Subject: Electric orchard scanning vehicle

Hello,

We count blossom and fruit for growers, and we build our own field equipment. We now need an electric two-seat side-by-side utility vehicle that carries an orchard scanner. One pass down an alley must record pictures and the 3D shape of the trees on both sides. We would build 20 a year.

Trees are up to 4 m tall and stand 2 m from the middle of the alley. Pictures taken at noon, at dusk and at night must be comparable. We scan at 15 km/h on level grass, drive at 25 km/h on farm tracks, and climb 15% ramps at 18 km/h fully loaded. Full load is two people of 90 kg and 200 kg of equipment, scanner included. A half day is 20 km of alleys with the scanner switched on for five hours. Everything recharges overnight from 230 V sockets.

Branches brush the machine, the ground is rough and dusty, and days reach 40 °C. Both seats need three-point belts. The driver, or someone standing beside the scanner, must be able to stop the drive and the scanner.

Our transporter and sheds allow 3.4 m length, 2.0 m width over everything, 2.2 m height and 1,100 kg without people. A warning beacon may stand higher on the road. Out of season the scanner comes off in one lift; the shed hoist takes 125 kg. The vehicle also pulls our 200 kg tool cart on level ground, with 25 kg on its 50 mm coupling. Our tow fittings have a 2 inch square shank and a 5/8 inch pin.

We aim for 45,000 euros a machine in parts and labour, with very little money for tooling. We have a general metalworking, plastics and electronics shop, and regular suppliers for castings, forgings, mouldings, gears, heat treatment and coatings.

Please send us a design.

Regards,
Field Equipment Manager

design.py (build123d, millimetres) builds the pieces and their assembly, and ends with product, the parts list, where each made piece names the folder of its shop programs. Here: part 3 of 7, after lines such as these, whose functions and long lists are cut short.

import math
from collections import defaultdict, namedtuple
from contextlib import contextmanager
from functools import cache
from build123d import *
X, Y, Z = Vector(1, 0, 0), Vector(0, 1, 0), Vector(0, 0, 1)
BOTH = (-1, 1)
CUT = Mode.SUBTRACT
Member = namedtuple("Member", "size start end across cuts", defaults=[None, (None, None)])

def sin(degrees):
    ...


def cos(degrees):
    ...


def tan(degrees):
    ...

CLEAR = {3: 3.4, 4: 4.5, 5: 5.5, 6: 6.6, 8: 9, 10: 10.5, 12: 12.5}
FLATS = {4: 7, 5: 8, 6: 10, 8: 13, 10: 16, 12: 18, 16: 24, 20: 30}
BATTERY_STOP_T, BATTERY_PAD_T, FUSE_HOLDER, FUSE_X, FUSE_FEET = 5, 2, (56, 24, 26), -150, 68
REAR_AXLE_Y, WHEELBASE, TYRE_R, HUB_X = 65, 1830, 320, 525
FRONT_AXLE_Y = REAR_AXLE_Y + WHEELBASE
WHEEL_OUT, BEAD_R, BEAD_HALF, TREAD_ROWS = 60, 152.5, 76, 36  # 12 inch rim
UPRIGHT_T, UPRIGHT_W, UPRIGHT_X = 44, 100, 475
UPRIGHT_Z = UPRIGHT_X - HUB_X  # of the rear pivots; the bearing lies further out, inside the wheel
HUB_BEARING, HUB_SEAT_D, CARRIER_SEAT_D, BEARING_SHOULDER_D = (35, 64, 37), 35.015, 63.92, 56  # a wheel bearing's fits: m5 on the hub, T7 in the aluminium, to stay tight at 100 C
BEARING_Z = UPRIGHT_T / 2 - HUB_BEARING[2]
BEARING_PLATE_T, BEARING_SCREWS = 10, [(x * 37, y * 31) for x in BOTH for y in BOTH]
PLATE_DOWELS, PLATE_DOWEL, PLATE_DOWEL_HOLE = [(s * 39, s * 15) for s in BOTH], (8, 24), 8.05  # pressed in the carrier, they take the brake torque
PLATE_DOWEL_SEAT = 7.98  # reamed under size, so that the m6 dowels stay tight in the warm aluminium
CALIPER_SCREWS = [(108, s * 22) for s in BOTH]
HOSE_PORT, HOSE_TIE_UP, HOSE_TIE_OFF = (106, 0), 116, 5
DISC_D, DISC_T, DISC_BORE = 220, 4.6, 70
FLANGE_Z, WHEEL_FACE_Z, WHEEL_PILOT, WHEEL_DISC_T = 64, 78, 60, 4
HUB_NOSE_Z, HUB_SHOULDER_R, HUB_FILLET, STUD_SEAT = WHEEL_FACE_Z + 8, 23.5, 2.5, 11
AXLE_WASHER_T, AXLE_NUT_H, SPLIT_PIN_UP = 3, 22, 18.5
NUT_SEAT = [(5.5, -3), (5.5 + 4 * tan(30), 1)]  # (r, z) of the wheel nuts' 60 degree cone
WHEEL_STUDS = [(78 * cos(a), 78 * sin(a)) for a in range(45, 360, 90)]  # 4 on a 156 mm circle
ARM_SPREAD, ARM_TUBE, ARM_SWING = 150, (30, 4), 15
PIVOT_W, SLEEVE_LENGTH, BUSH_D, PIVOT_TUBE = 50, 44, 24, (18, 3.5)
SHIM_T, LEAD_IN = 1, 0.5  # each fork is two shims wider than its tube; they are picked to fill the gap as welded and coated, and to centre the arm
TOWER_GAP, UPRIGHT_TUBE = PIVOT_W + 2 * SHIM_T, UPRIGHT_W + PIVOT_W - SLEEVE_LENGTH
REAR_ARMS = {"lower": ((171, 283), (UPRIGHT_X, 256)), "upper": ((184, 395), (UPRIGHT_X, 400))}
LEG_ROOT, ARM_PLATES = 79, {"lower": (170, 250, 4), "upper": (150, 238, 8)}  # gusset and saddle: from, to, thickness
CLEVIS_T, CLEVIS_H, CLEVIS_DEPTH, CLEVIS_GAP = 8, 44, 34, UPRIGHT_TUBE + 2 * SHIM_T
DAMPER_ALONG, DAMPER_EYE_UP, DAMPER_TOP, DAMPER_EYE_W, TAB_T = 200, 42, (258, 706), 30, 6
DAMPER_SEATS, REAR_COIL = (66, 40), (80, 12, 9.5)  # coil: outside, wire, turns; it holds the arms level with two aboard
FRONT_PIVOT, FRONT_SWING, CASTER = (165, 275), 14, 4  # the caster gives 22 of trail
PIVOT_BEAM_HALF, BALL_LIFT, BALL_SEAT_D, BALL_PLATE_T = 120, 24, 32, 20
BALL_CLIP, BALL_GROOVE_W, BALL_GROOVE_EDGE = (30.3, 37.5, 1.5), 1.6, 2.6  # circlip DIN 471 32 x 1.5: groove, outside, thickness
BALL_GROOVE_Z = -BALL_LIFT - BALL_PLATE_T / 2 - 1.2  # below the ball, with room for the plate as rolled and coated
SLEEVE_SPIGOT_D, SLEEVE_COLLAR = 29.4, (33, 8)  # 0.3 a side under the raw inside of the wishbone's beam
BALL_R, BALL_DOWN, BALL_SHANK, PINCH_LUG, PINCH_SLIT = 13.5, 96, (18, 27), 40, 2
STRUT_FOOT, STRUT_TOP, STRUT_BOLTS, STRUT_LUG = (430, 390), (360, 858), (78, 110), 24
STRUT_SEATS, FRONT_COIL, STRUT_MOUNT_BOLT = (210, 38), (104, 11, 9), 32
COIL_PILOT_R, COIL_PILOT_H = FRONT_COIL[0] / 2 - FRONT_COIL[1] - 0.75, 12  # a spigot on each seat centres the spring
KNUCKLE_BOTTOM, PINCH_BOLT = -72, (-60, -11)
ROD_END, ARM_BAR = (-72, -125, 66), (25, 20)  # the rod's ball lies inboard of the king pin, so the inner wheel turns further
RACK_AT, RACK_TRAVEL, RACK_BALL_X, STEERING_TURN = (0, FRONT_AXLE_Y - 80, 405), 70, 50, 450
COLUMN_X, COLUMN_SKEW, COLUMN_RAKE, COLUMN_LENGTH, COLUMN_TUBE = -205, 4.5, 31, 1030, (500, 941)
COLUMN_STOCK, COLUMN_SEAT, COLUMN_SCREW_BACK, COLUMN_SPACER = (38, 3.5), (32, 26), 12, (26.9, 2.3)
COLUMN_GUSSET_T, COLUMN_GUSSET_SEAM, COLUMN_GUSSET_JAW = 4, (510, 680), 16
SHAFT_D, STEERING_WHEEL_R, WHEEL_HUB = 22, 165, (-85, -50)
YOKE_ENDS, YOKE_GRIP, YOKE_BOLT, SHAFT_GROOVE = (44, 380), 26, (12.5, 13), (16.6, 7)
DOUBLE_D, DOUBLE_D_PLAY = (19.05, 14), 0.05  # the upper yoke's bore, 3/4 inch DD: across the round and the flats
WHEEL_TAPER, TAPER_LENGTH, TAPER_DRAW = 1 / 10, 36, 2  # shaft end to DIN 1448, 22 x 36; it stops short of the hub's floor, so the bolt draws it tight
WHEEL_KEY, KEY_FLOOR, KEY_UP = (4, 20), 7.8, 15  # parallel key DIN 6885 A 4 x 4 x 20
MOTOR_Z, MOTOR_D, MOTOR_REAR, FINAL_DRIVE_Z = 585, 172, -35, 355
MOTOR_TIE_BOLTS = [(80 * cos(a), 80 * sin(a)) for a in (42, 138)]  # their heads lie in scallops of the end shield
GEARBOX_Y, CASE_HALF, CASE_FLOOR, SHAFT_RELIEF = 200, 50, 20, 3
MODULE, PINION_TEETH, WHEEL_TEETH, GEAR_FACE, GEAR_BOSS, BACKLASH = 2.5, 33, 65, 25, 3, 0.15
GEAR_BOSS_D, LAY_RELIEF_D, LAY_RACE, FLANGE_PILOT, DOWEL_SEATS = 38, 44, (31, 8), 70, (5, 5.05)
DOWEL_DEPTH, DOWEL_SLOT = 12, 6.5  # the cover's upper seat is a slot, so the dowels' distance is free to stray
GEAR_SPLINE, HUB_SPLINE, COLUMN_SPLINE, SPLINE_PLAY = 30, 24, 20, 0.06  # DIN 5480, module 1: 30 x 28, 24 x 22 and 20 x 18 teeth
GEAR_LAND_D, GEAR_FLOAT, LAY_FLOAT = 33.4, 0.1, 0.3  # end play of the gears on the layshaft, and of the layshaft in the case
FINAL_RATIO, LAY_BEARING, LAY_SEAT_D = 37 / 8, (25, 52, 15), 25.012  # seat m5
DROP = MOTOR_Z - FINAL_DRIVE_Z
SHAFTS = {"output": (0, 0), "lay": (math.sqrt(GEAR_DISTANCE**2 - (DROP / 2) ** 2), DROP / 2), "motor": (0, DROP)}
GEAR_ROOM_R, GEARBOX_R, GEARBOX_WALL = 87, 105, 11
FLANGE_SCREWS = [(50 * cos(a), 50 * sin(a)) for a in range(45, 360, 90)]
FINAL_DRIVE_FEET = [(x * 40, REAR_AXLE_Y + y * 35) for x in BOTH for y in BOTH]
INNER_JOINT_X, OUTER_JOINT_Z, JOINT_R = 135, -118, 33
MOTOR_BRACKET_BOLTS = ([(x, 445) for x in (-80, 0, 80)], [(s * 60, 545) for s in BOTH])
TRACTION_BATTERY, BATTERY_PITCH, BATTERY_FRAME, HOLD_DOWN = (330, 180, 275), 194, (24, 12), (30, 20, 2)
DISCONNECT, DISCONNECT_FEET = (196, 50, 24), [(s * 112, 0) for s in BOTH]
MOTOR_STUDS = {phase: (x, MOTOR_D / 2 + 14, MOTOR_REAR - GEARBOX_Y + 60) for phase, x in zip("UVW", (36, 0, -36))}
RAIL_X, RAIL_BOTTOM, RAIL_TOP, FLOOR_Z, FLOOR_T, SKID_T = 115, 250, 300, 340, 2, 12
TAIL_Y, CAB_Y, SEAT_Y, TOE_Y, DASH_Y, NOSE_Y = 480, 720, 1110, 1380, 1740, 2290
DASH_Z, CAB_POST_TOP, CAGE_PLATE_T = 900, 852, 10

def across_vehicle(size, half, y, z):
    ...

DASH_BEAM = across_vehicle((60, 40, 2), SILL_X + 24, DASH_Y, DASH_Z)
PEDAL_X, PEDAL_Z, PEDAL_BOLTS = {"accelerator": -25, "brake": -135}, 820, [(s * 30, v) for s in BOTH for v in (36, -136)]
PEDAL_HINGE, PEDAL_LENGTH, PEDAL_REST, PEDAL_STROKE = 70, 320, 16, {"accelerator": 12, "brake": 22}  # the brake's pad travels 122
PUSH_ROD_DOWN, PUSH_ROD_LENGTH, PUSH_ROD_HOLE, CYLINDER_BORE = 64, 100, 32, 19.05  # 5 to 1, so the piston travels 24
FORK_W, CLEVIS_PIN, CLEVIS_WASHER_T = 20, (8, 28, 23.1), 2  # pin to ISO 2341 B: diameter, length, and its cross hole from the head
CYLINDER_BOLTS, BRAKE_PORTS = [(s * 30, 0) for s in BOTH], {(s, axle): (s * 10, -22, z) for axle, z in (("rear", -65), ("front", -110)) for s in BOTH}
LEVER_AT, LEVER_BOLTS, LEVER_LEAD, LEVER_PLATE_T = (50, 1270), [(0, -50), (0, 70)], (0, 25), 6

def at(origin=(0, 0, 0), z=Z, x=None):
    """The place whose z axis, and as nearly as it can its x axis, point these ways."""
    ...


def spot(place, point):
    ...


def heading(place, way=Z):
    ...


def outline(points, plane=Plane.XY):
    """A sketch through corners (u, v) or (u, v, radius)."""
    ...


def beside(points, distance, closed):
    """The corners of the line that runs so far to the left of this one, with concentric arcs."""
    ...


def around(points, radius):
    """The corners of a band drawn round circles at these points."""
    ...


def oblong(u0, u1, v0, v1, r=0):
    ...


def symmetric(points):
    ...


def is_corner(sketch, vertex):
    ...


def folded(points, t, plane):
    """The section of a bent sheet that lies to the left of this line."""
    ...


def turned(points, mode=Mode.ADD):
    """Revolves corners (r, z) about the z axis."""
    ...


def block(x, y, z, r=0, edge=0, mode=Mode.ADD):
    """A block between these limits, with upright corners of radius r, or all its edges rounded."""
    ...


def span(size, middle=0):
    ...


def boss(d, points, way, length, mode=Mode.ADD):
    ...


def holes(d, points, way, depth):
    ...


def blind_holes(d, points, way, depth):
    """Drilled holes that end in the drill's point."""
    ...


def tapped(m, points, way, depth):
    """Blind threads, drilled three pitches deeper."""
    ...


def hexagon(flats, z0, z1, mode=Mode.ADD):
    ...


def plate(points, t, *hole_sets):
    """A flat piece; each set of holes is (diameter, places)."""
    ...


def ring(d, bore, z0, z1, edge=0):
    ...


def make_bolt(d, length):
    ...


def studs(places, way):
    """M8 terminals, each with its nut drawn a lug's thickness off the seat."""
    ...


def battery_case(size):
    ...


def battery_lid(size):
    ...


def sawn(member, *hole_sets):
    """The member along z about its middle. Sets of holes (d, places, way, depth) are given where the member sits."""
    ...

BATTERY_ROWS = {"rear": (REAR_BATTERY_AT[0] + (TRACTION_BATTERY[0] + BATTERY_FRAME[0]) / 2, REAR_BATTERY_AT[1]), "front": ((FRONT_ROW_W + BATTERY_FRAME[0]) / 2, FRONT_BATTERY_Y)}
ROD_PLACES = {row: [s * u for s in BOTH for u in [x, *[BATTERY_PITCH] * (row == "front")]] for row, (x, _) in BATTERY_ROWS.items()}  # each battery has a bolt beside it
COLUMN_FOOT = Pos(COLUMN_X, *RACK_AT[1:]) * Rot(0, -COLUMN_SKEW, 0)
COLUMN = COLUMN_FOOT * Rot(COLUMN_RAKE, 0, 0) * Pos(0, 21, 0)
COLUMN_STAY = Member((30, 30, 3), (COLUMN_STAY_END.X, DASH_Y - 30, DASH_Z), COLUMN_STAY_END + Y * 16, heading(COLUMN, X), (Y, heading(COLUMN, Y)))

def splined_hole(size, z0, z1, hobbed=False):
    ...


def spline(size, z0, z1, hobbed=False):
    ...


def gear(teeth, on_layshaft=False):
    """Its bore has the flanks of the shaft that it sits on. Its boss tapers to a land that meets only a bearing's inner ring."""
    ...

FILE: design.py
def make_pinion():
    return gear(PINION_TEETH)


def make_gear_wheel():
    return gear(WHEEL_TEETH)


def make_layshaft_pinion():
    return gear(PINION_TEETH, on_layshaft=True)


def make_layshaft_wheel():
    return gear(WHEEL_TEETH, on_layshaft=True)


GEARBOX = at((0, GEARBOX_Y, FINAL_DRIVE_Z), Y, -X)  # z forward, y up
STAGE_Z = (CASE_FLOOR + GEAR_BOSS, 2 * CASE_HALF - CASE_FLOOR - GEAR_BOSS - GEAR_FACE)  # where each pair of gears begins


def shaft_spot(name):
    return -SHAFTS[name][0], SHAFTS[name][1]


def geared_shaft(corners, stage):
    """A shaft with these corners (r, z), which ends in a shoulder, a spline and a stub with the circlip's groove."""
    start, end = STAGE_Z[stage] - GEAR_BOSS, STAGE_Z[stage] + GEAR_FACE
    turned([*corners, (15.95, start), (11.95, start), (11.95, end + 1.3), (12.5, end + 1.3), (12.5, end + 3.4), (11.9, end + 4), (0, end + 4)])
    spline(GEAR_SPLINE, start, end)


def circlip(groove, outside, t):
    with BuildPart() as clip:
        turned(oblong(groove / 2, outside / 2, 0, t))
        block((-outside, 0), span(4), (0, t), mode=CUT)
    return clip.part


def make_circlip():
    return circlip(23.9, 30.4, 1.2)


def make_layshaft():
    r, shoulder = LAY_SEAT_D / 2, CASE_HALF - CASE_FLOOR
    end = shoulder + LAY_BEARING[2] - 0.5
    with BuildPart() as shaft:
        turned([(0, -end), (r - 0.8, -end), (r, 0.8 - end), (r, end - 0.8), (r - 0.8, end), (0, end)])
        spline(GEAR_SPLINE, -shoulder, shoulder, hobbed=True)
    return shaft.part


def make_gear_spacer():
    return ring(GEAR_BOSS_D + 4, GEAR_SPLINE + 0.1, 0, STAGE_Z[1] - STAGE_Z[0] - GEAR_FACE - GEAR_FLOAT)


def make_layshaft_inner_ring():
    with BuildPart() as inner:
        add(ring(33.6, LAY_BEARING[0], 0, LAY_BEARING[2]))
        add(ring(34, LAY_RACE[0], *span(LAY_RACE[1], LAY_BEARING[2] / 2)), mode=CUT)
    return inner.part


def make_layshaft_outer_ring():
    """The balls and their cage are drawn as a web that stands back from the faces"""
    _, d, w = LAY_BEARING
    with BuildPart() as outer:
        add(ring(d, LAY_RELIEF_D, 0, w, 0.3))
        add(ring(LAY_RELIEF_D + 1, LAY_RACE[0] + 0.1, *span(LAY_RACE[1] - 0.1, w / 2)))
    return outer.part


def gearbox_corners(radius):
    return around([shaft_spot(name) for name in SHAFTS], radius)


def gearbox_rim(places):
    r = (GEAR_ROOM_R + GEARBOX_R) / 2
    return [(shaft_spot(name)[0] + r * cos(a), shaft_spot(name)[1] + r * sin(a)) for name, a in places]


GEARBOX_SCREWS = gearbox_rim([("output", 0), ("output", -70), ("output", -145), ("lay", 180), ("motor", 145), ("motor", 70), ("motor", 0)]) + [((GEAR_ROOM_R + GEARBOX_R) / 2, DROP / 2)]
GEARBOX_DOWELS = gearbox_rim([("output", -35), ("motor", 110)])
OIL_PLUGS = [(0, -72), (55, DROP / 2), (0, DROP + 72)]  # drain, level and breather


def gearbox_shape():
    """The wall, with a boss round each screw and dowel."""
    with BuildSketch() as shape:
        add(outline(gearbox_corners(GEAR_ROOM_R + GEARBOX_WALL)))
        with Locations(*GEARBOX_SCREWS, *GEARBOX_DOWELS):
            Circle((GEARBOX_R - GEAR_ROOM_R) / 2)
        fillet([v for v in shape.vertices() if is_corner(shape.sketch, v)], 11)
    return shape.sketch


def lay_seat_depth(way):
    """The case (1) locates the layshaft; in the cover (-1) its bearing floats."""
    return LAY_BEARING[2] + LAY_FLOAT * (way < 0)


def gearbox_half(outside, way):
    """A half of the case, from its outside face toward the joint face."""
    floor, lay = outside + way * CASE_FLOOR, shaft_spot("lay")
    extrude(Pos(0, 0, outside) * gearbox_shape(), CASE_HALF, dir=Z * way)
    extrude(outline(gearbox_corners(GEAR_ROOM_R), Plane.XY.offset(floor)), way * CASE_HALF, mode=CUT)
    holes(LAY_BEARING[1], [(*lay, floor)], Z * -way, lay_seat_depth(way))
    holes(LAY_RELIEF_D, [(*lay, floor)], Z * -way, LAY_BEARING[2] + 1)


def flange_screws(z):
    return [(u, v + shaft_spot(name)[1], z) for name in ("output", "motor") for u, v in FLANGE_SCREWS]


def make_gearbox_case():
    with BuildPart() as case:
        gearbox_half(0, 1)
        holes(FLANGE_PILOT, [shaft_spot("output"), shaft_spot("motor")], Z, CASE_FLOOR)
        holes(CLEAR[8], flange_screws(0), Z, CASE_FLOOR)
        holes(15, flange_screws(CASE_FLOOR), -Z, 9)
        holes(6, GEARBOX_SCREWS, Z, CASE_HALF)
        holes(CLEAR[6], GEARBOX_SCREWS, Z, CASE_HALF - 16)
        blind_holes(DOWEL_SEATS[0], [(*p, CASE_HALF) for p in GEARBOX_DOWELS], -Z, DOWEL_DEPTH)
    return case.part


def dowel_slot():
    """It points at the lower dowel, which locates the cover; its flanks keep the cover from turning."""
    lower, upper = map(Vector, GEARBOX_DOWELS)
    with BuildSketch(Plane(at(upper + Z * CASE_HALF, x=upper - lower))) as slot:
        SlotOverall(DOWEL_SLOT, DOWEL_SEATS[1])
    return slot.sketch


def make_gearbox_cover():
    with BuildPart() as cover:
        gearbox_half(2 * CASE_HALF, -1)
        holes(CLEAR[6], GEARBOX_SCREWS, Z, 2 * CASE_HALF)
        holes(LAY_RELIEF_D, [(*shaft_spot("output"), 2 * CASE_HALF - CASE_FLOOR)], Z, SHAFT_RELIEF)
        holes(12, OIL_PLUGS, Z, 2 * CASE_HALF)
        blind_holes(DOWEL_SEATS[1], [(*GEARBOX_DOWELS[0], CASE_HALF)], Z, DOWEL_DEPTH)
        extrude(dowel_slot(), DOWEL_DEPTH, mode=CUT)
    return cover.part


def make_oil_plug():
    return make_bolt(12, 12)


def make_gearbox_breather():
    with BuildPart() as breather:
        add(make_bolt(12, 12))
        turned([(0, 7), (8, 7), (8, 16, 4), (0, 16)])
    return breather.part


def make_motor_stator():
    """Housing, end shields and wound stator; z = 0 is the flange."""
    r, rear, tie_bolt = MOTOR_D / 2, MOTOR_REAR - GEARBOX_Y, make_bolt(6, 10)
    outside = [(16, rear), (r, rear, 5), (r, rear + 30), (r - 4, rear + 30), (r - 4, rear + 33), (r - 2, rear + 33), (r - 2, -25), (r, -25), (r, 0), (FLANGE_PILOT / 2 - 0.02, 0), (FLANGE_PILOT / 2 - 0.02, 6), (16, 6)]
    with BuildPart() as stator:
        turned(outside + [(16, -22), (72, -22), (72, -55), (48, -55), (48, rear + 55), (72, rear + 55), (72, rear + 22), (16, rear + 22)])
        block(span(110), (r - 20, r + 8), (rear + 35, rear + 85), r=4)  # terminal block
        studs(list(MOTOR_STUDS.values()), Y)
        holes(24, [(1.05 * x, 1.05 * y, rear) for x, y in MOTOR_TIE_BOLTS], Z, 12)
        with Locations(*[at((*p, rear + 12), -Z) for p in MOTOR_TIE_BOLTS]):
            add(tie_bolt)
        holes(8, FLANGE_SCREWS, -Z, 16)
        holes(8, [(x, z - MOTOR_Z, rear) for x, z in MOTOR_BRACKET_BOLTS[1]], Z, 16)
    return stator.part


def make_motor_rotor():
    rear = MOTOR_REAR - GEARBOX_Y
    with BuildPart() as rotor:
        geared_shaft([(0, rear + 1), (15.95, rear + 1), (15.95, rear + 22.1), (22, rear + 22.1), (22, rear + 50), (47.5, rear + 50), (47.5, -50), (22, -50), (22, -22.1), (15.95, -22.1)], 0)
    return rotor.part


def make_motor_encoder():
    return ring(40, 0, 0, 8, 1.5)


def make_final_drive_housing():
    axle, foot, bolt = REAR_AXLE_Y - GEARBOX_Y, RAIL_BOTTOM - FINAL_DRIVE_Z, make_bolt(8, 16)
    with BuildPart() as housing:
        turned([(0, axle), (38, axle), (38, -15), (62, -15), (62, 0), (FLANGE_PILOT / 2 - 0.02, 0), (FLANGE_PILOT / 2 - 0.02, 6), (0, 6)])
        boss(138, [(-45, 0, axle)], X, 90)
        boss(84, [(-66, 0, axle)], X, 132)
        block(span(104), (foot, -45), span(96, axle))
        boss(150, [(x - 2, 0, axle) for x in (-4, 12, 28)], X, 4)  # ribs
        boss(20, [(-45, 8, axle - 72)], X, 90)  # boss of the cover's bolt
        with Locations(at((-45, 8, axle - 72), -X)):
            add(bolt)
        holes(120, [(-38, 0, axle)], X, 76)
        holes(50, [(-66, 0, axle)], X, 132)
        holes(32, [(0, 0, 6)], -Z, 90)
        holes(8, FLANGE_SCREWS, -Z, 15)
        holes(10, [(x, foot, y - GEARBOX_Y) for x, y in FINAL_DRIVE_FEET], Y, 25)
    return housing.part


def make_final_drive_pinion():
    with BuildPart() as pinion:
        geared_shaft([(0, -97), (11, -97), (15.95, -80)], 1)
    return pinion.part


def make_differential():
    """Crown wheel, carrier and side gears, drawn as one"""
    with BuildPart() as carrier:
        turned([(0, -68), (24.95, -68), (24.95, -37.9), (57, -37.9), (57, -17), (38, -11.5), (34, -11.5), (34, 37.9), (24.95, 37.9), (24.95, 68), (0, 68)])
        splined_hole(HUB_SPLINE, -68, 68)
    return carrier.part


def make_motor_bracket():
    low, high = ([(x, z - MOTOR_Z) for x, z in row] for row in MOTOR_BRACKET_BOLTS)
    return plate(symmetric([(96, -158, 6), (96, -120, 6), (86, -112, 6), (72, -20, 10), (50, -20, 10), (36, -62, 34)]), 4, (CLEAR[10], low), (CLEAR[8], high))


HALF_SHAFT = Vector(HUB_X + OUTER_JOINT_Z - INNER_JOINT_X, 0, TYRE_R - FINAL_DRIVE_Z)


def make_inner_joint():
    with BuildPart() as bell:
        Sphere(JOINT_R)
        boss(26, [(0, 0, -20)], -Z, 22)
        spline(HUB_SPLINE, -112, -42)
    return bell.part


def make_half_shaft():
    length, r = HALF_SHAFT.length, JOINT_R + 3
    boot = [(0, -8), (r, -8), (r, 22), (29, 28), (33, 36), (23, 43), (28, 51), (18, 58), (22, 66), (14, 73), (14, 82), (11, 82)]
    with BuildPart() as shaft:
        turned(boot + [(u, length - v) for u, v in boot[::-1]])
        with Locations((0, 0, 0), (0, 0, length)):
            Sphere(JOINT_R + 0.05, mode=CUT)
    return shaft.part


def spindle():
    """It bears on the bearing's inner ring, and drives the hub by a spline."""
    end = HUB_NOSE_Z + 28
    turned([(0, BEARING_Z - 6), (HUB_SHOULDER_R, BEARING_Z - 6), (HUB_SHOULDER_R, BEARING_Z), (10, BEARING_Z), (10, end), (0, end)])
    spline(HUB_SPLINE, BEARING_Z, FLANGE_Z + 6)
    holes(4, [(-10, 0, HUB_NOSE_Z + AXLE_WASHER_T + SPLIT_PIN_UP)], X, 20)


def make_outer_joint():
    with BuildPart() as bell:
        with Locations((0, 0, OUTER_JOINT_Z)):
            Sphere(JOINT_R)
        boss(30, [(0, 0, OUTER_JOINT_Z)], Z, BEARING_Z - OUTER_JOINT_Z - 3)
        spindle()
    return bell.part


def make_stub_spindle():
    with BuildPart() as stub:
        spindle()
    return stub.part


# ---- Hubs, brakes and wheels
UPRIGHT_PIVOTS = [outer[1] - TYRE_R for _, outer in REAR_ARMS.values()]
UPRIGHT_OUTLINE = oblong(*span(UPRIGHT_W), UPRIGHT_PIVOTS[0] - UPRIGHT_T / 2, UPRIGHT_PIVOTS[1] + UPRIGHT_T / 2, 4)
UPRIGHT_NOSE = oblong(*span(96), *span(88), 12)
KNUCKLE_OUTLINE = symmetric([(PINCH_LUG / 2, KNUCKLE_BOTTOM, 3), (PINCH_LUG / 2, -43, 9), (48, -43, 8), (48, 44, 8), (STRUT_LUG / 2, 54, 9), (STRUT_LUG / 2, 126, 3)])


def bearing_seat():
    Hole(BEARING_SHOULDER_D / 2)
    holes(CARRIER_SEAT_D, [(0, 0, BEARING_Z)], Z, HUB_BEARING[2])
    blind_holes(PLATE_DOWEL_SEAT, [(*p, UPRIGHT_T / 2) for p in PLATE_DOWELS], -Z, PLATE_DOWEL[1] - BEARING_PLATE_T + 3)


def make_rear_upright():
    """Each pivot has a bush from either side, and sits between the ears of its arm's clevis."""
    with BuildPart() as upright:
        extrude(outline(UPRIGHT_OUTLINE, Plane.XY.offset(UPRIGHT_Z)), UPRIGHT_T / 2, both=True)
        extrude(outline(UPRIGHT_NOSE, Plane.XY.offset(UPRIGHT_T / 2)), UPRIGHT_Z)
        bearing_seat()
        tapped(8, [(*p, UPRIGHT_T / 2) for p in BEARING_SCREWS], -Z, 18)
        holes(BUSH_D, [(-UPRIGHT_W / 2, y, UPRIGHT_Z) for y in UPRIGHT_PIVOTS], X, UPRIGHT_W)
    return upright.part


def make_knuckle():
    """Its slit lug is pinched onto the ball joint's shank by a bolt that lies in the shank's groove."""
    d, depth = BALL_SHANK
    with BuildPart() as knuckle:
        extrude(outline(KNUCKLE_OUTLINE), UPRIGHT_T / 2, both=True)
        bearing_seat()
        holes(8, [(*p, -UPRIGHT_T / 2) for p in BEARING_SCREWS], Z, UPRIGHT_T)
        holes(10.2, [(-STRUT_LUG / 2, y, 0) for y in STRUT_BOLTS], X, STRUT_LUG)
        blind_holes(d, [(0, KNUCKLE_BOTTOM, 0)], Y, depth)
        holes(8.2, [(-PINCH_LUG / 2, *PINCH_BOLT)], X, PINCH_LUG)
        block(span(PINCH_SLIT), (KNUCKLE_BOTTOM, KNUCKLE_BOTTOM + depth - 1), span(UPRIGHT_T), mode=CUT)
    return knuckle.part


def make_hub_inner_ring():
    r, w = HUB_BEARING[0] / 2, HUB_BEARING[2]
    with BuildPart() as inner:
        turned([(r, 0, 3), (24, 0), (24, w), (r, w, 3)])
    return inner.part


def make_hub_outer_ring():
    return ring(HUB_BEARING[1], 48.1, 0, HUB_BEARING[2], 0.8)


def bearing_plate(ears):
    """It shuts the bearing in, and carries a caliper on each ear. The ear is forked, so the caliper comes off with its hose or cable."""
    half = [(60, 44, 20), (121, 35, 12), (121, 8, 3), (HOSE_PORT[0] - 8, 8, 7.5)]
    ear = [(x, -y, r) for x, y, r in half] + half[::-1]
    corners = symmetric(ear) if ears == BOTH else [*ear, (-50, 44, 12), (-50, -44, 12)]
    return plate(corners, BEARING_PLATE_T, (BEARING_SHOULDER_D, [(0, 0)]), (PLATE_DOWEL_HOLE, PLATE_DOWELS), (CLEAR[8], BEARING_SCREWS + [(s * x, y) for s in ears for x, y in CALIPER_SCREWS]))


def make_front_bearing_plate():
    return bearing_plate([1])


def make_rear_bearing_plate():
    return bearing_plate(BOTH)

def make_hub():
    seat, start, nose = HUB_SEAT_D / 2, BEARING_Z + 1, HUB_NOSE_Z
    disc, pilot = DISC_BORE / 2 - 0.15, WHEEL_PILOT / 2 - 0.1
    with BuildPart() as hub:
        turned([(0, start), (seat - 0.8, start), (seat, start + 0.8), (seat, UPRIGHT_T / 2, HUB_FILLET), (HUB_SHOULDER_R, UPRIGHT_T / 2), (HUB_SHOULDER_R, 42), (disc, 56), (disc, FLANGE_Z),
                (90, FLANGE_Z), (90, WHEEL_FACE_Z), (pilot, WHEEL_FACE_Z), (pilot, nose - 1), (pilot - 1, nose), (0, nose)])
        splined_hole(HUB_SPLINE, start, nose)
        holes(STUD_SEAT, [(*p, FLANGE_Z) for p in WHEEL_STUDS], Z, WHEEL_FACE_Z - FLANGE_Z)
    return hub.part


def make_axle_washer():
    return ring(37, 21, 0, AXLE_WASHER_T)


def make_axle_nut():
    with BuildPart() as nut:
        hexagon(FLATS[20], 0, 16)
        boss(28, [(0, 0, 0)], Z, AXLE_NUT_H)
        with Locations((0, 0, AXLE_NUT_H)), PolarLocations(0, 3, angular_range=180):
            Box(30, 4.5, 12, mode=CUT)
        Hole(10)
    return nut.part


def make_split_pin():
    """It goes in straight, and its legs are then spread against the nut."""
    with BuildPart() as pin:
        boss(3.8, [(-15, 0, 0)], X, 30)
        boss(7.4, [(-17.8, 0, -1.9)], Z, 3.8)
        holes(3.4, [(-17.8, 0, -1.9)], Z, 3.8)
        block((13.9, 15.8), span(16), span(4), r=0.8)
    return pin.part


def make_wheel_nut():
    low, high = NUT_SEAT
    with BuildPart() as nut:
        turned([(0, low[1]), low, high, (0, high[1])])
        hexagon(17, high[1], 14)
        Hole(5)
    return nut.part


def make_brake_disc():
    vents = [(r * cos(a + shift), r * sin(a + shift)) for r, shift in ((97, 0), (103, 15)) for a in range(0, 360, 30)]
    with BuildPart() as disc:
        turned(oblong(DISC_BORE / 2, DISC_D / 2, 0, DISC_T))
        holes(STUD_SEAT + 0.5, WHEEL_STUDS, Z, DISC_T)
        holes(5, vents, Z, DISC_T)
    return disc.part


def make_wheel_stud():
    knurl = STUD_SEAT / 2 + 0.025
    with BuildPart() as stud:
        turned([(0, -40), (5, -40), (5, -17), (knurl, -16), (knurl, 0), (9, 0), (9, 5, 1), (0, 5)])
    return stud.part


CALIPER_BACK = UPRIGHT_T / 2 + BEARING_PLATE_T


def make_caliper():
    with BuildPart() as caliper:
        extrude(outline([(93, -40, 6), (118, -40, 10), (130, 0, 40), (118, 40, 10), (93, 40, 6)], Plane.XY.offset(CALIPER_BACK)), WHEEL_FACE_Z - 1 - CALIPER_BACK)
        holes(DISC_D + 4, [(0, 0, FLANGE_Z - DISC_T - 0.4)], Z, DISC_T + 0.8)
        holes(8, [(*p, CALIPER_BACK) for p in CALIPER_SCREWS], Z, 18)
    return caliper.part


def make_parking_caliper():
    with BuildPart() as caliper:
        add(make_caliper())
        holes(8, [(*HOSE_PORT, CALIPER_BACK)], Z, 10)  # for the cable's ferrule
    return caliper.part


def make_rim():
    r, w, face = BEAD_R, BEAD_HALF, WHEEL_FACE_Z - WHEEL_OUT
    barrel = [(r + 15, -w), (r, -w), (r, -28), (r - 16, -16), (r - 16, 40), (r, 52), (r, w), (r + 15, w)]
    disc = [(WHEEL_PILOT / 2, face), (94, face), (116, face + 17), (r - 17, face + 15)]
    with BuildPart() as rim:
        turned(barrel + beside(barrel, 3, False)[::-1])
        turned(disc + beside(disc, WHEEL_DISC_T, False)[::-1])
        (small, low), (large, high) = NUT_SEAT
        holes(2 * small, [(*p, face) for p in WHEEL_STUDS], Z, WHEEL_DISC_T)
        with Locations(*[(*p, face + WHEEL_DISC_T + (low + high) / 2) for p in WHEEL_STUDS]):
            Cone(small, large, high - low, mode=CUT)
    return rim.part


def make_tyre():
    wall = [(BEAD_R, BEAD_HALF), (BEAD_R + 16, BEAD_HALF), (200, 95, 60), (262, 100, 90), (303, 88, 26), (TYRE_R - 10, 35, 200)]
    blocks = [(TYRE_R + 1, [(-22, -19), (-4, 0), (-22, 19), (9, 19), (27, 0), (9, -19)])]
    for s in BOTH:
        blocks += [(TYRE_R - 1.5, [(-3, s * 25), (-22, s * 42), (-7, s * 58), (24, s * 58), (9, s * 42), (28, s * 25)])]
    shoulder = [(TYRE_R - 22, 65), (TYRE_R - 3, 65), (TYRE_R - 9, 88), (TYRE_R - 28, 99), (TYRE_R - 52, 101), (TYRE_R - 52, 88)]
    with BuildPart() as row:
        for top, corners in blocks:
            extrude(outline(corners, Plane.YZ.offset(top)), -20)
        for s in BOTH:
            extrude(outline([(r, s * z) for r, z in shoulder], Plane.XZ.offset(-10)), 34)
        Cylinder(TYRE_R, 300, rotation=(0, 0, 180), mode=Mode.INTERSECT)
    with BuildPart() as tyre:
        turned(wall + [(r, -z, *rest) for r, z, *rest in wall[::-1]])
        with PolarLocations(0, TREAD_ROWS):
            add(row.part)
    return tyre.part


# ---- Suspension
def arm_length(level):
    return math.dist(*REAR_ARMS[level])


def leg_y(level, x):
    """The legs of a rear arm aim at the wheel's middle plane, so driving and braking only pull and push them."""
    return LEG_ROOT * (1 - x / (HUB_X + WHEEL_OUT - REAR_ARMS[level][0][0]))


def arm_leg(level):
    root, tip = (Vector(x, leg_y(level, x)) for x in (7, arm_length(level) - CLEVIS_DEPTH - CLEVIS_T))
    return Member(ARM_TUBE, root, tip, Z, ((tip - root).normalized(), X))


def arm_tube(level):
    """It is notched for the pivot's sleeve, and mitred for the clevis."""
    d = ARM_TUBE[0]
    return sawn(arm_leg(level), (d, [(0, LEG_ROOT - d, 0)], Y, 2 * d))


def make_lower_arm_tube():
    return arm_tube("lower")


def make_upper_arm_tube():
    return arm_tube("upper")


def arm_plate(level, margin):
    """A plate that reaches so far beyond the legs' middle lines."""
    start, end, t = ARM_PLATES[level]
    margin *= math.hypot(1, leg_y(level, 1) - LEG_ROOT)
    return plate([(x, s * (leg_y(level, x) + margin)) for x, s in ((start, -1), (end, -1), (end, 1), (start, 1))], t)


def make_arm_gusset():
    return arm_plate("lower", -ARM_TUBE[0] / 2)


def make_arm_saddle():
    return arm_plate("upper", 4)


def make_arm_clevis():
    half, r = CLEVIS_GAP / 2, CLEVIS_H / 2
    with BuildPart() as clevis:
        extrude(folded([(r, -half), (-CLEVIS_DEPTH, -half), (-CLEVIS_DEPTH, half), (r, half)], CLEVIS_T, Plane.XY), r, both=True)
        fillet(clevis.edges().filter_by(Axis.Y).group_by(Axis.X)[-1], r - 2)
        holes(10.2, [(0, -CLEVIS_GAP, 0)], Y, 2 * CLEVIS_GAP)
    return clevis.part


def make_pivot_sleeve():
    return ring(ARM_TUBE[0], BUSH_D, *span(SLEEVE_LENGTH), 0.5)


def make_pivot_bush():
    """Its flange is shut in between the sleeve or upright and the bracket. The two flanges of a pivot locate it."""
    bore, r, flange = PIVOT_TUBE[0] / 2 + 0.15, BUSH_D / 2 + 0.04, (PIVOT_W - SLEEVE_LENGTH) / 2 - 0.2
    with BuildPart() as bush:
        turned([(bore, -SLEEVE_LENGTH), (r - 0.6, -SLEEVE_LENGTH), (r, 1 - SLEEVE_LENGTH), (r, 0), (ARM_TUBE[0] / 2, 0), (ARM_TUBE[0] / 2, flange), (bore + 0.5, flange), (bore, flange - 0.5)])
    return bush.part


def pivot_tube(length):
    """The pivot bolt clamps it, and the bushes turn on it."""
    d, wall = PIVOT_TUBE
    with BuildPart() as tube:
        turned(oblong(d / 2 - wall, d / 2, *span(length)))
        chamfer(tube.edges().filter_by(GeomType.CIRCLE).group_by(SortBy.RADIUS)[-1], LEAD_IN)
    return tube.part


def make_pivot_shim():
    return ring(ARM_TUBE[0], CLEAR[10], *span(SHIM_T))


def make_short_pivot_tube():
    return pivot_tube(PIVOT_W)


def make_upright_pivot_tube():
    return pivot_tube(UPRIGHT_TUBE)


def make_long_pivot_tube():
    return pivot_tube(WISHBONE_TUBE)


def make_short_pivot_bolt():
    return make_bolt(10, 140)


def make_long_pivot_bolt():
    return make_bolt(10, 300)


def make_damper_tab():
    return plate(symmetric([(26, ARM_TUBE[0] / 2 + ARM_PLATES["upper"][2]), (14, DAMPER_EYE_UP + 16, 15)]), TAB_T, (CLEAR[10], [(0, DAMPER_EYE_UP)]))


def arm_frame(level):
    """At the right arm's inner pivot: x along the arm, z up."""
    (x0, z0), (x1, z1) = REAR_ARMS[level]
    return at((x0, REAR_AXLE_Y, z0), (z0 - z1, 0, x1 - x0))


DAMPER_FOOT = spot(arm_frame("upper"), (DAMPER_ALONG, 0, DAMPER_EYE_UP))
DAMPER = Vector(DAMPER_TOP[0], REAR_AXLE_Y, DAMPER_TOP[1]) - DAMPER_FOOT


def damper_eye():
    boss(28, [(0, -DAMPER_EYE_W / 2 + 0.1, 0)], Y, DAMPER_EYE_W - 0.2)
    holes(10.2, [(0, -DAMPER_EYE_W, 0)], Y, 2 * DAMPER_EYE_W)


def make_damper_body():
    seat, rim = DAMPER_SEATS[0], REAR_COIL[0] / 2
    with BuildPart() as body:
        turned([(0, 0), (10, 0), (10, 24), (21, 28), (21, 34), (23, 34), (23, seat - 10), (rim, seat - 5), (rim, seat), (21, seat), (21, 185), (7.05, 185), (7.05, 34), (0, 34)])
        damper_eye()
    return body.part


def make_damper_rod():
    seat, rim = -DAMPER_SEATS[1], REAR_COIL[0] / 2
    with BuildPart() as rod:
        turned([(0, 0), (10, 0), (10, seat + 12), (rim, seat + 3), (rim, seat), (7, seat), (7, -195), (0, -195)])
        damper_eye()
    return rod.part


def coil(size, length):
    """A coil spring with ground ends."""
    outside, wire, turns = size
    path = Edge.make_helix(length / turns, length, (outside - wire) / 2)
    with BuildPart() as spring:
        with BuildSketch(Plane(path @ 0, z_dir=path % 0)):
            Circle(wire / 2)
        sweep(path=path, is_frenet=True)
        block(span(2 * outside), span(2 * outside), (0, length), mode=Mode.INTERSECT)
    return spring.part


def make_rear_spring():
    return coil(REAR_COIL, DAMPER.length - sum(DAMPER_SEATS))


KNUCKLE = Pos(HUB_X, FRONT_AXLE_Y, TYRE_R) * Rot(CASTER, 0, 0)  # the right one: x outward, z up its leaning middle plane
FRONT_BALL, TIE_ROD_END = spot(KNUCKLE, Z * -BALL_DOWN), spot(KNUCKLE, ROD_END)
WISHBONE = Vector(FRONT_BALL.X - FRONT_PIVOT[0], FRONT_PIVOT[1] - FRONT_BALL.Z)
WISHBONE_LENGTH = math.sqrt(WISHBONE.length**2 - BALL_LIFT**2)
WISHBONE_DROOP = math.degrees(math.atan2(WISHBONE.Y, WISHBONE.X) + math.atan2(BALL_LIFT, WISHBONE_LENGTH))
PIVOT_BEAM = Member((35, 35, 2.5), (0, -PIVOT_BEAM_HALF, 0), (0, PIVOT_BEAM_HALF, 0))
WISHBONE_LEG = Member((25, 20, 2.5), (PIVOT_BEAM.size[0] / 2, 70, 0), (WISHBONE_LENGTH - 45, 16, 0), Y, (X, X))
WISHBONE_BUSH_Y = PIVOT_BEAM_HALF + SLEEVE_COLLAR[1] - SLEEVE_LENGTH / 2
WISHBONE_TUBE = 2 * WISHBONE_BUSH_Y + PIVOT_W
WISHBONE_GAP = WISHBONE_TUBE + 2 * SHIM_T
STRUT_BASE, STRUT_HEAD = (Vector(x, FRONT_AXLE_Y - (z - TYRE_R) * tan(CASTER), z) for x, z in (STRUT_FOOT, STRUT_TOP))
STRUT = STRUT_HEAD - STRUT_BASE
STRUT_SEAT = at(STRUT_BASE, STRUT)


def make_wishbone_beam():
    return sawn(PIVOT_BEAM)


def make_wishbone_sleeve():
    """Its collar stops on the beam's end. The two are welded on one mandrel."""
    (low, high), r, bore, (collar, width) = span(SLEEVE_LENGTH), SLEEVE_SPIGOT_D / 2, BUSH_D / 2, SLEEVE_COLLAR
    with BuildPart() as sleeve:
        turned([(bore, low), (r, low), (r, high - width), (collar / 2, high - width), (collar / 2, high), (bore, high)])
        ends = sleeve.edges().filter_by(GeomType.CIRCLE).group_by(Axis.Z)
        chamfer(ends[0] + ends[-1], LEAD_IN)
    return sleeve.part


def make_wishbone_leg():
    return sawn(WISHBONE_LEG)


def make_ball_joint_plate():
    return plate([(-45, -36), (31, -30, 26), (31, 30, 26), (-45, 36)], BALL_PLATE_T, (BALL_SEAT_D, [(0, 0)]))


def make_ball_joint_housing():
    """It is pressed into the plate up to its flange, and a circlip under the plate keeps it there."""
    r, flange, end = BALL_SEAT_D / 2 + 0.015, BALL_PLATE_T / 2 - BALL_LIFT, BALL_GROOVE_Z - BALL_GROOVE_W - BALL_GROOVE_EDGE
    with BuildPart() as housing:
        turned([(0, end), (r - LEAD_IN, end), (r, end + LEAD_IN), (r, flange), (19, flange), (19, 0), (16, 4), (0, 4)])
        turned(oblong(BALL_CLIP[0] / 2, r + 1, BALL_GROOVE_Z - BALL_GROOVE_W, BALL_GROOVE_Z), CUT)
        Sphere(BALL_R + 0.05, mode=CUT)
    return housing.part


def make_ball_joint_circlip():
    return circlip(*BALL_CLIP)


def make_ball_joint_stud():
    r, start = BALL_SHANK[0] / 2 - 0.01, BALL_DOWN + KNUCKLE_BOTTOM
    (low, high), end = span(8.4, BALL_DOWN + PINCH_BOLT[0]), start + BALL_SHANK[1] - 1
    with BuildPart() as stud:
        Sphere(BALL_R)
        turned([(0, 0), (8, 0), (8, start - 8, 20), (r, start - 1), (r, low), (6.8, low + 2, 2), (6.8, high - 2, 2), (r, high), (r, end - 1), (r - 1, end), (0, end)])
    return stud.part


def make_strut_body():
    seat, back = STRUT_SEATS[0], STRUT_SEAT.inverse()
    low, high = bolts = [spot(back * KNUCKLE, Z * v) for v in STRUT_BOLTS]
    with BuildPart() as body:
        for y in (-STRUT_LUG / 2 - 4, STRUT_LUG / 2):
            extrude(outline([(0, 0), (low.X + 16, low.Z - 14, 8), (high.X + 16, high.Z + 14, 8), (0, high.Z + 40)], Plane.XZ.offset(y)), 4)
        turned([(0, 0), (22, 0), (22, seat - 14), (54, seat - 4), (54, seat), (COIL_PILOT_R, seat), (COIL_PILOT_R, seat + COIL_PILOT_H, 3), (22, seat + COIL_PILOT_H), (22, 310), (0, 310)])
        holes(18.1, [(0, 0, 310)], -Z, 290)
        holes(10.2, [p - Y * 20 for p in bolts], Y, 40)
    return body.part


def make_strut_rod():
    seat = -STRUT_SEATS[1]
    with BuildPart() as rod:
        Sphere(15)
        turned([(0, 0), (9, 0), (9, seat + 10), (54, seat + 4), (54, seat), (COIL_PILOT_R, seat), (COIL_PILOT_R, seat - COIL_PILOT_H, 3), (9, seat - COIL_PILOT_H), (9, -340), (0, -340)])
    return rod.part


def make_strut_mount():
    top = DASH_Z - 20 - STRUT_TOP[1]
    with BuildPart() as mount:
        block(span(90), span(46), (top - 12, top), r=20)
        turned(oblong(0, 21, -5, top))
        Sphere(15.05, mode=CUT)
        holes(8, [(s * STRUT_MOUNT_BOLT, 0, top) for s in BOTH], -Z, 12)
    return mount.part


def make_front_spring():
    """It stands as drawn with two aboard, keeps 10 of preload at full droop, and holds 2.1 times the laden wheel at full bump."""
    return coil(FRONT_COIL, STRUT.length - sum(STRUT_SEATS))


# ---- Steering and pedals
TIE_ROD = TIE_ROD_END - Vector(RACK_BALL_X, TIE_ROD_END.Y, RACK_AT[2])
ARM_UP = BEARING_SCREWS[-1][1]
ROD_END_SHOULDER = ROD_END[2] - ARM_UP - ARM_BAR[1] / 2
RACK_FOOT, RACK_START = RAIL_TOP - RACK_AT[2], COLUMN_X - RACK_TRAVEL - 8


def make_steering_arm():
    """Drawn from above, about the knuckle's middle. It lies on the knuckle's inner face, and is cranked inboard."""
    (w, t), (x, y, _), face = ARM_BAR, ROD_END, -UPRIGHT_T / 2
    corners = [(face, 50, 4), (face - w, 50, 4), (face - w, -54, 10), (x - 19, y - 10, 13), (x + 10, y - 20, 13), (face, -54, 20)]
    with BuildPart() as arm:
        add(plate(corners, t, (10, [(x, y)])))
        holes(CLEAR[8], [(face, s * BEARING_SCREWS[-1][0], t / 2) for s in BOTH], -X, w)
    return arm.part


def make_rack_housing():
    pinion = Pos(RACK_AT).inverse() * COLUMN
    with BuildPart() as housing:
        boss(42, [(RACK_START - RACK_TRAVEL - 6, 0, 0)], X, 161 - RACK_START + RACK_TRAVEL)
        boss(42, [spot(pinion, Z * -25)], heading(pinion), 65)
        for s in BOTH:
            block(span(30, s * RAIL_X), span(36), (RACK_FOOT, 0), r=5)
        holes(24.1, [(150, 0, 0)], -X, 151 - RACK_START + RACK_TRAVEL)
        holes(17.1, [spot(pinion, Z * -20)], heading(pinion), 60)
        block(span(2 * RACK_TRAVEL + 40), (-25, 0), span(12.2), mode=CUT)
        holes(10, [(s * RAIL_X, 0, RACK_FOOT) for s in BOTH], Z, 25)
    return housing.part


def make_rack():
    """The tie rods are taken off at the middle."""
    y = TIE_ROD_END.Y - RACK_AT[1]
    with BuildPart() as rack:
        boss(24, [(RACK_START, 0, 0)], X, 80 - RACK_START)
        with GridLocations(5, 0, 29, 1), Locations(Pos(RACK_AT).inverse() * COLUMN):
            Box(2.5, 24, 30, mode=CUT)
        block(span(40), (y, 0), span(12))
        boss(18, [(22 - RACK_BALL_X, y, 0)], X, 2 * RACK_BALL_X - 44)
        boss(10, [(-RACK_BALL_X, y, 0)], X, 2 * RACK_BALL_X)
        with Locations(*[at((s * RACK_BALL_X, y, 0), X) for s in BOTH]):
            Sphere(10)
    return rack.part


YOKE_BOLTS = [(10, YOKE_BOLT[0], z - s * YOKE_BOLT[1]) for s, z in zip(BOTH, YOKE_ENDS)]


def pinch_groove(z):
    turned(oblong(SHAFT_GROOVE[0] / 2, SHAFT_D, *span(SHAFT_GROOVE[1], z)), CUT)


def double_d(play, z):
    d, flats = (size - play for size in DOUBLE_D)
    with BuildSketch(Plane.XY.offset(z)) as section:
        Circle(d / 2)
        Rectangle(flats, 2 * d, mode=Mode.INTERSECT)
    return section.sketch


def make_steering_pinion():
    start = YOKE_ENDS[0] - 1
    with BuildPart() as pinion:
        turned([(0, -19.9), (8.5, -19.9), (8.5, 40.2), (12, 40.2), (12, start), (0, start)])
        spline(COLUMN_SPLINE, start, start + YOKE_GRIP)
        pinch_groove(YOKE_BOLTS[0][2])
    return pinion.part


def make_intermediate_shaft():
    """Its two universal joints and sliding spline take up any misalignment of column and rack. They are drawn as one piece"""
    low, high = YOKE_ENDS
    with BuildPart() as shaft:
        turned([(0, low + 60), (9, low + 60), (9, low + 105), (13, low + 115), (13, low + 140), (11.5, low + 140), (11.5, high - 60), (0, high - 60)])
        for (x, y, z), end, way in zip(YOKE_BOLTS, YOKE_ENDS, (1, -1)):
            grip, cross = sorted((end, end + way * YOKE_GRIP)), end + way * 48
            boss(28, [(0, 0, end)], Z * way, 34)
            boss(28, [(0, 0, cross + way * 14)], Z * way, 12)
            block(span(32), span(16), span(28, cross - way * 6), r=3)
            block(span(16), span(32), span(28, cross + way * 6), r=3)
            block(span(2 * x), (0, 20), span(20, z))
            if end == low:
                splined_hole(COLUMN_SPLINE, *grip)
            else:
                extrude(double_d(0, grip[0]), YOKE_GRIP, mode=CUT)
            block(span(2), (0, 20), grip, mode=CUT)
            holes(8.4, [(0, y, z)], X, x)
            holes(16, [(x, y, z)], X, x)
            holes(8, [(0, y, z)], -X, 2 * x)
    return shaft.part


def make_tie_rod():
    length = TIE_ROD.length
    with BuildPart() as rod:
        turned([(0, -3.5), (14, -3.5), (14, 16), (7, 24), (7, length - 12), (0, length - 12)])
        boss(30, [(-3.5, 0, length)], X, 18)
        with Locations(Location(), at((0, 0, length), X)):
            Sphere(10.05, mode=CUT)
    return rod.part


def make_tie_rod_stud():
    """A spanner holds it by its collar while the nut is tightened."""
    seat = ROD_END_SHOULDER
    with BuildPart() as stud:
        Sphere(10)
        turned([(0, 0), (5.5, 0), (5.5, 11), (7.5, seat - 6), (4.99, seat - 6), (4.99, seat + 18), (5, seat + 18), (5, seat + 34), (0, seat + 34)])
        hexagon(17, seat - 6, seat)
    return stud.part


SHAFT_FLATS, SHAFT_TOP = (YOKE_ENDS[1] - YOKE_GRIP + 1, YOKE_ENDS[1] + 2), COLUMN_LENGTH + WHEEL_HUB[1] - TAPER_DRAW
TAPER_START = SHAFT_TOP - TAPER_LENGTH
KEY_SEAT = at((KEY_FLOOR, 0, TAPER_START + KEY_UP), X, Z)


def taper_r(z):
    return (SHAFT_D - (z - TAPER_START) * WHEEL_TAPER) / 2


def make_wheel_key():
    w, length = WHEEL_KEY
    with BuildPart() as key:
        with BuildSketch():
            SlotOverall(length, w)
        extrude(amount=w)
    return key.part


def make_steering_shaft():
    """The yoke is pinched on its two flats, and the wheel is drawn onto its keyed taper."""
    (foot, shoulder), r = SHAFT_FLATS, SHAFT_D / 2
    with BuildPart() as shaft:
        extrude(double_d(DOUBLE_D_PLAY, foot), shoulder - foot)
        chamfer(shaft.edges().filter_by(GeomType.CIRCLE).group_by(Axis.Z)[0], 2 * LEAD_IN)
        turned([(0, shoulder), (r - LEAD_IN, shoulder), (r, shoulder + LEAD_IN), (r, TAPER_START), (taper_r(SHAFT_TOP), SHAFT_TOP), (0, SHAFT_TOP)])
        pinch_groove(YOKE_BOLTS[1][2])
        add(KEY_SEAT * make_wheel_key(), mode=CUT)
        tapped(8, [(0, 0, SHAFT_TOP)], -Z, 18)
    return shaft.part


COLUMN_SCREWS = [(0, -COLUMN_STOCK[0] / 2, z) for z in (COLUMN_TUBE[0] + COLUMN_SCREW_BACK, COLUMN_TUBE[1] - COLUMN_SCREW_BACK)]


def make_column_tube():
    d, wall = COLUMN_STOCK
    with BuildPart() as tube:
        turned(oblong(d / 2 - wall, d / 2, *COLUMN_TUBE))
        for z, way in zip(COLUMN_TUBE, (Z, -Z)):
            holes(COLUMN_SEAT[0], [(0, 0, z)], way, COLUMN_SEAT[1])
        holes(3, COLUMN_SCREWS, Y, 2 * wall)
    return tube.part


def make_column_bush():
    """A screw through the tube stands in its groove."""
    r, (low, high) = SHAFT_D / 2 + 0.15, span(3.6, -COLUMN_SCREW_BACK)
    with BuildPart() as bush:
        turned([(r, -24), (15.2, -24), (16.04, -23), (16.04, low), (12.7, low), (12.7, high), (16.04, high), (16.04, 0), (19, 0), (19, 4), (r + 0.6, 4), (r, 3.4)])
    return bush.part


def make_column_spacer():
    """It stands on the yoke, and leaves the shaft 0.5 of end play between the bushes."""
    d, wall = COLUMN_SPACER
    return ring(d, d - 2 * wall, YOKE_ENDS[1], COLUMN_TUBE[0] - 4.5)


def make_column_stay():
    return sawn(COLUMN_STAY, (COLUMN_STOCK[0], [COLUMN.position], heading(COLUMN), COLUMN_LENGTH))


def make_column_gusset():
    """Drawn in the column's plane, about the rack. One lies on each side of the stay: its jaws are welded to the dash beam's top and bottom walls, and its long edge to the tube."""
    (w, h, _), half, jaw = DASH_BEAM.size, COLUMN_STAY.size[0] / 2, COLUMN_GUSSET_JAW
    rear, middle = DASH_Y - w / 2 - RACK_AT[1], (DASH_Z - RACK_AT[2]) / cos(COLUMN_SKEW)
    (under, over), tip, flank = span(h + 0.8, middle), rear + 36, math.sqrt((COLUMN_STOCK[0] / 2) ** 2 - half**2)
    start, end = COLUMN_GUSSET_SEAM
    low, *high = (tuple(spot(COLUMN_FOOT.inverse() * COLUMN, (0, y, z)))[1:] for y, z in ((flank, start), (flank + 12, end), (flank, end)))
    jaws = [(tip, under - jaw, 5), (tip, under), (rear - 1, under), (rear - 1, over), (tip, over), (tip, over + jaw, 5)]
    return plate([low, *jaws, (rear - 10, over + jaw, 30), (rear - 75, middle + 15, 30), (rear - 125, middle + 15, 20), *high], COLUMN_GUSSET_T)


def make_steering_wheel():
    low, high = WHEEL_HUB
    with BuildPart() as wheel:
        Torus(STEERING_WHEEL_R, 14)
        turned([(4.5, low), (17, low), (17, -56), (45, -36), (45, -12, 10), (13, -12), (13, high + 10), (4.5, high + 10)])
        for a in (5, 175, 270):
            extrude(outline([(35, -34), (STEERING_WHEEL_R, -7), (STEERING_WHEEL_R, 5), (35, -18)], Plane.XZ.rotated((0, 0, a))), 15, both=True)
        turned([(0, low), *[(taper_r(COLUMN_LENGTH + z), z) for z in WHEEL_HUB], (0, high)], CUT)
        block((0, KEY_FLOOR + WHEEL_KEY[0] + 0.3), span(WHEEL_KEY[0] + 0.03), WHEEL_HUB, mode=CUT)
    return wheel.part


def pedal_bracket():
    """It is bolted to the bulkhead, and the pedal hangs between its cheeks."""
    block(span(80), (-150, 50), (0, 10), r=8)
    for x in (-24, 20):
        extrude(outline([(22, 0), (16, PEDAL_HINGE + 16, 14), (-14, PEDAL_HINGE + 16, 14), (-110, 0)], Plane.YZ.offset(x)), 4)
    boss(10, [(-24, 0, PEDAL_HINGE)], X, 48)
    holes(8, PEDAL_BOLTS, Z, 10)


def pedal(width, height):
    """About its hinge; it hangs along -y."""
    boss(24, [(-19.8, 0, 0)], X, 39.6)
    extrude(outline([(0, -11), (0, 11), (-PUSH_ROD_DOWN, 16), (-PEDAL_LENGTH, 6), (-PEDAL_LENGTH, -8), (-PUSH_ROD_DOWN, -16)], Plane.YZ), 5, both=True)
    block(span(width), span(height, -PEDAL_LENGTH), (4, 14), r=12)
    with Locations((0, -PEDAL_LENGTH, 14)), GridLocations(0, 14, 1, height // 14 - 1):
        Box(width - 16, 6, 4)
    holes(10.1, [(-20, 0, 0)], X, 40)


def make_accelerator_base():
    with BuildPart() as base:
        pedal_bracket()
        block(span(40), (-90, -30), (10, 36))  # sensor and return spring
    return base.part


def make_accelerator_pedal():
    with BuildPart() as treadle:
        pedal(50, 100)
    return treadle.part


def make_brake_base():
    with BuildPart() as base:
        pedal_bracket()
        holes(PUSH_ROD_HOLE, [(0, -PUSH_ROD_DOWN)], Z, 10)
        holes(8, [(x, -PUSH_ROD_DOWN) for x, _ in CYLINDER_BOLTS], Z, 10)
    return base.part


def make_brake_pedal():
    with BuildPart() as treadle:
        pedal(80, 60)
        holes(8.1, [(-5, -PUSH_ROD_DOWN, 0)], X, 10)
    return treadle.part


def make_master_cylinder():
    """z = 0 is its flange. Each circuit has two ports underneath."""
    with BuildPart() as cylinder:
        block(span(80), span(40), (-10, 0), r=12)
        boss(32, [(0, 0, 0)], -Z, 125)
        block(span(38), (-22, 0), (-122, -52), r=3)
        block(span(36), (12, 70), (-90, -20), edge=5)  # reservoir
        boss(30, [(0, 70, -45)], Y, 12)
        holes(CYLINDER_BORE, [(0, 0, 0)], -Z, 115)
        holes(CLEAR[8], CYLINDER_BOLTS, -Z, 10)
    return cylinder.part


def make_brake_piston():
    """The two pistons and their springs are drawn as one"""
    with BuildPart() as piston:
        turned(oblong(0, CYLINDER_BORE / 2 - 0.03, -80, 2.5))
        Sphere(6.05, mode=CUT)
    return piston.part


def make_push_rod():
    """From its ball to the pin of its fork."""
    with BuildPart() as rod:
        Sphere(6)
        boss(8, [(0, 0, 0)], Z, PUSH_ROD_LENGTH - 24)
        block(span(FORK_W), span(16), (PUSH_ROD_LENGTH - 32, PUSH_ROD_LENGTH + 9), r=2)
        block(span(10.4), span(16), (PUSH_ROD_LENGTH - 22, PUSH_ROD_LENGTH + 9), mode=CUT)
        holes(8.1, [(-FORK_W / 2, 0, PUSH_ROD_LENGTH)], X, FORK_W)
    return rod.part


def make_clevis_pin():
    d, length, hole = CLEVIS_PIN
    with BuildPart() as pin:
        turned([(0, -length), (d / 2 - 1, -length), (d / 2, 2 - length), (d / 2, 0), (7, 0), (7, 2), (6, 3), (0, 3)])
        holes(2, [(-d / 2, 0, -hole)], X, d)
    return pin.part


def make_clevis_washer():
    return ring(15, CLEVIS_PIN[0] + 0.1, 0, CLEVIS_WASHER_T)


def make_clevis_split_pin():
    """It goes in straight, and its legs are then spread over the washer."""
    with BuildPart() as pin:
        boss(1.8, [(-4.8, 0, 0)], X, 9.6)
        boss(3.6, [(-6, 0, -0.9)], Z, 1.8)
        holes(1.6, [(-6, 0, -0.9)], Z, 1.8)
        block((4.1, 5), span(14), span(2), r=0.4)
    return pin.part


def make_parking_base():
    """A foot with the hinge at y = 0, z = 20."""
    with BuildPart() as base:
        block(span(60), (-70, 90), (0, 8), r=6)
        for s in BOTH:
            block(span(8, s * 24), span(28), (0, 32))
        boss(10, [(-24, 0, 20)], X, 48)
        extrude(outline([(0, 0), (62, 0), (62, 50, 40), (30, 80, 10), (0, 80, 10)], Plane.YZ.offset(21)), 6)  # ratchet sector
        holes(8, LEVER_BOLTS, Z, 8)
    return base.part


def make_parking_lever():
    with BuildPart() as lever:
        boss(22, [(-19.8, 0, 0)], X, 39.6)
        block(span(20), (0, 400), span(20))
        boss(32, [(0, 390, 0)], Y, 110)
        boss(14, [(0, 500, 0)], Y, 10)  # release button
        holes(10.1, [(-20, 0, 0)], X, 40)
    return lever.part


# ---- Traction supply
def make_traction_battery():
    return battery_case(TRACTION_BATTERY)


def make_traction_battery_lid():
    return battery_lid(TRACTION_BATTERY)


def hold_down(row):
    x, places = BATTERY_ROWS[row][0], ROD_PLACES[row] + [u for u, _ in DISCONNECT_FEET if row == "rear"]
    return sawn(across_vehicle(HOLD_DOWN, x + 18, 0, 0), (CLEAR[8], [(u, 0, -HOLD_DOWN[1] / 2) for u in places], Z, HOLD_DOWN[1]))


def make_rear_hold_down():
    return hold_down("rear")


def make_front_hold_down():
    return hold_down("front")


def make_hold_down_pad():
    return plate(oblong(*span(TRACTION_BATTERY[1] - 10), *span(HOLD_DOWN[0] - 6), 3), BATTERY_PAD_T)


def make_long_battery_bolt():
    with BuildPart() as bolt:
        add(Pos(0, 0, 2) * make_bolt(8, 320))
        add(ring(24, 0, 0, 2))
    return bolt.part


def make_short_battery_bolt():
    return make_bolt(6, 240)
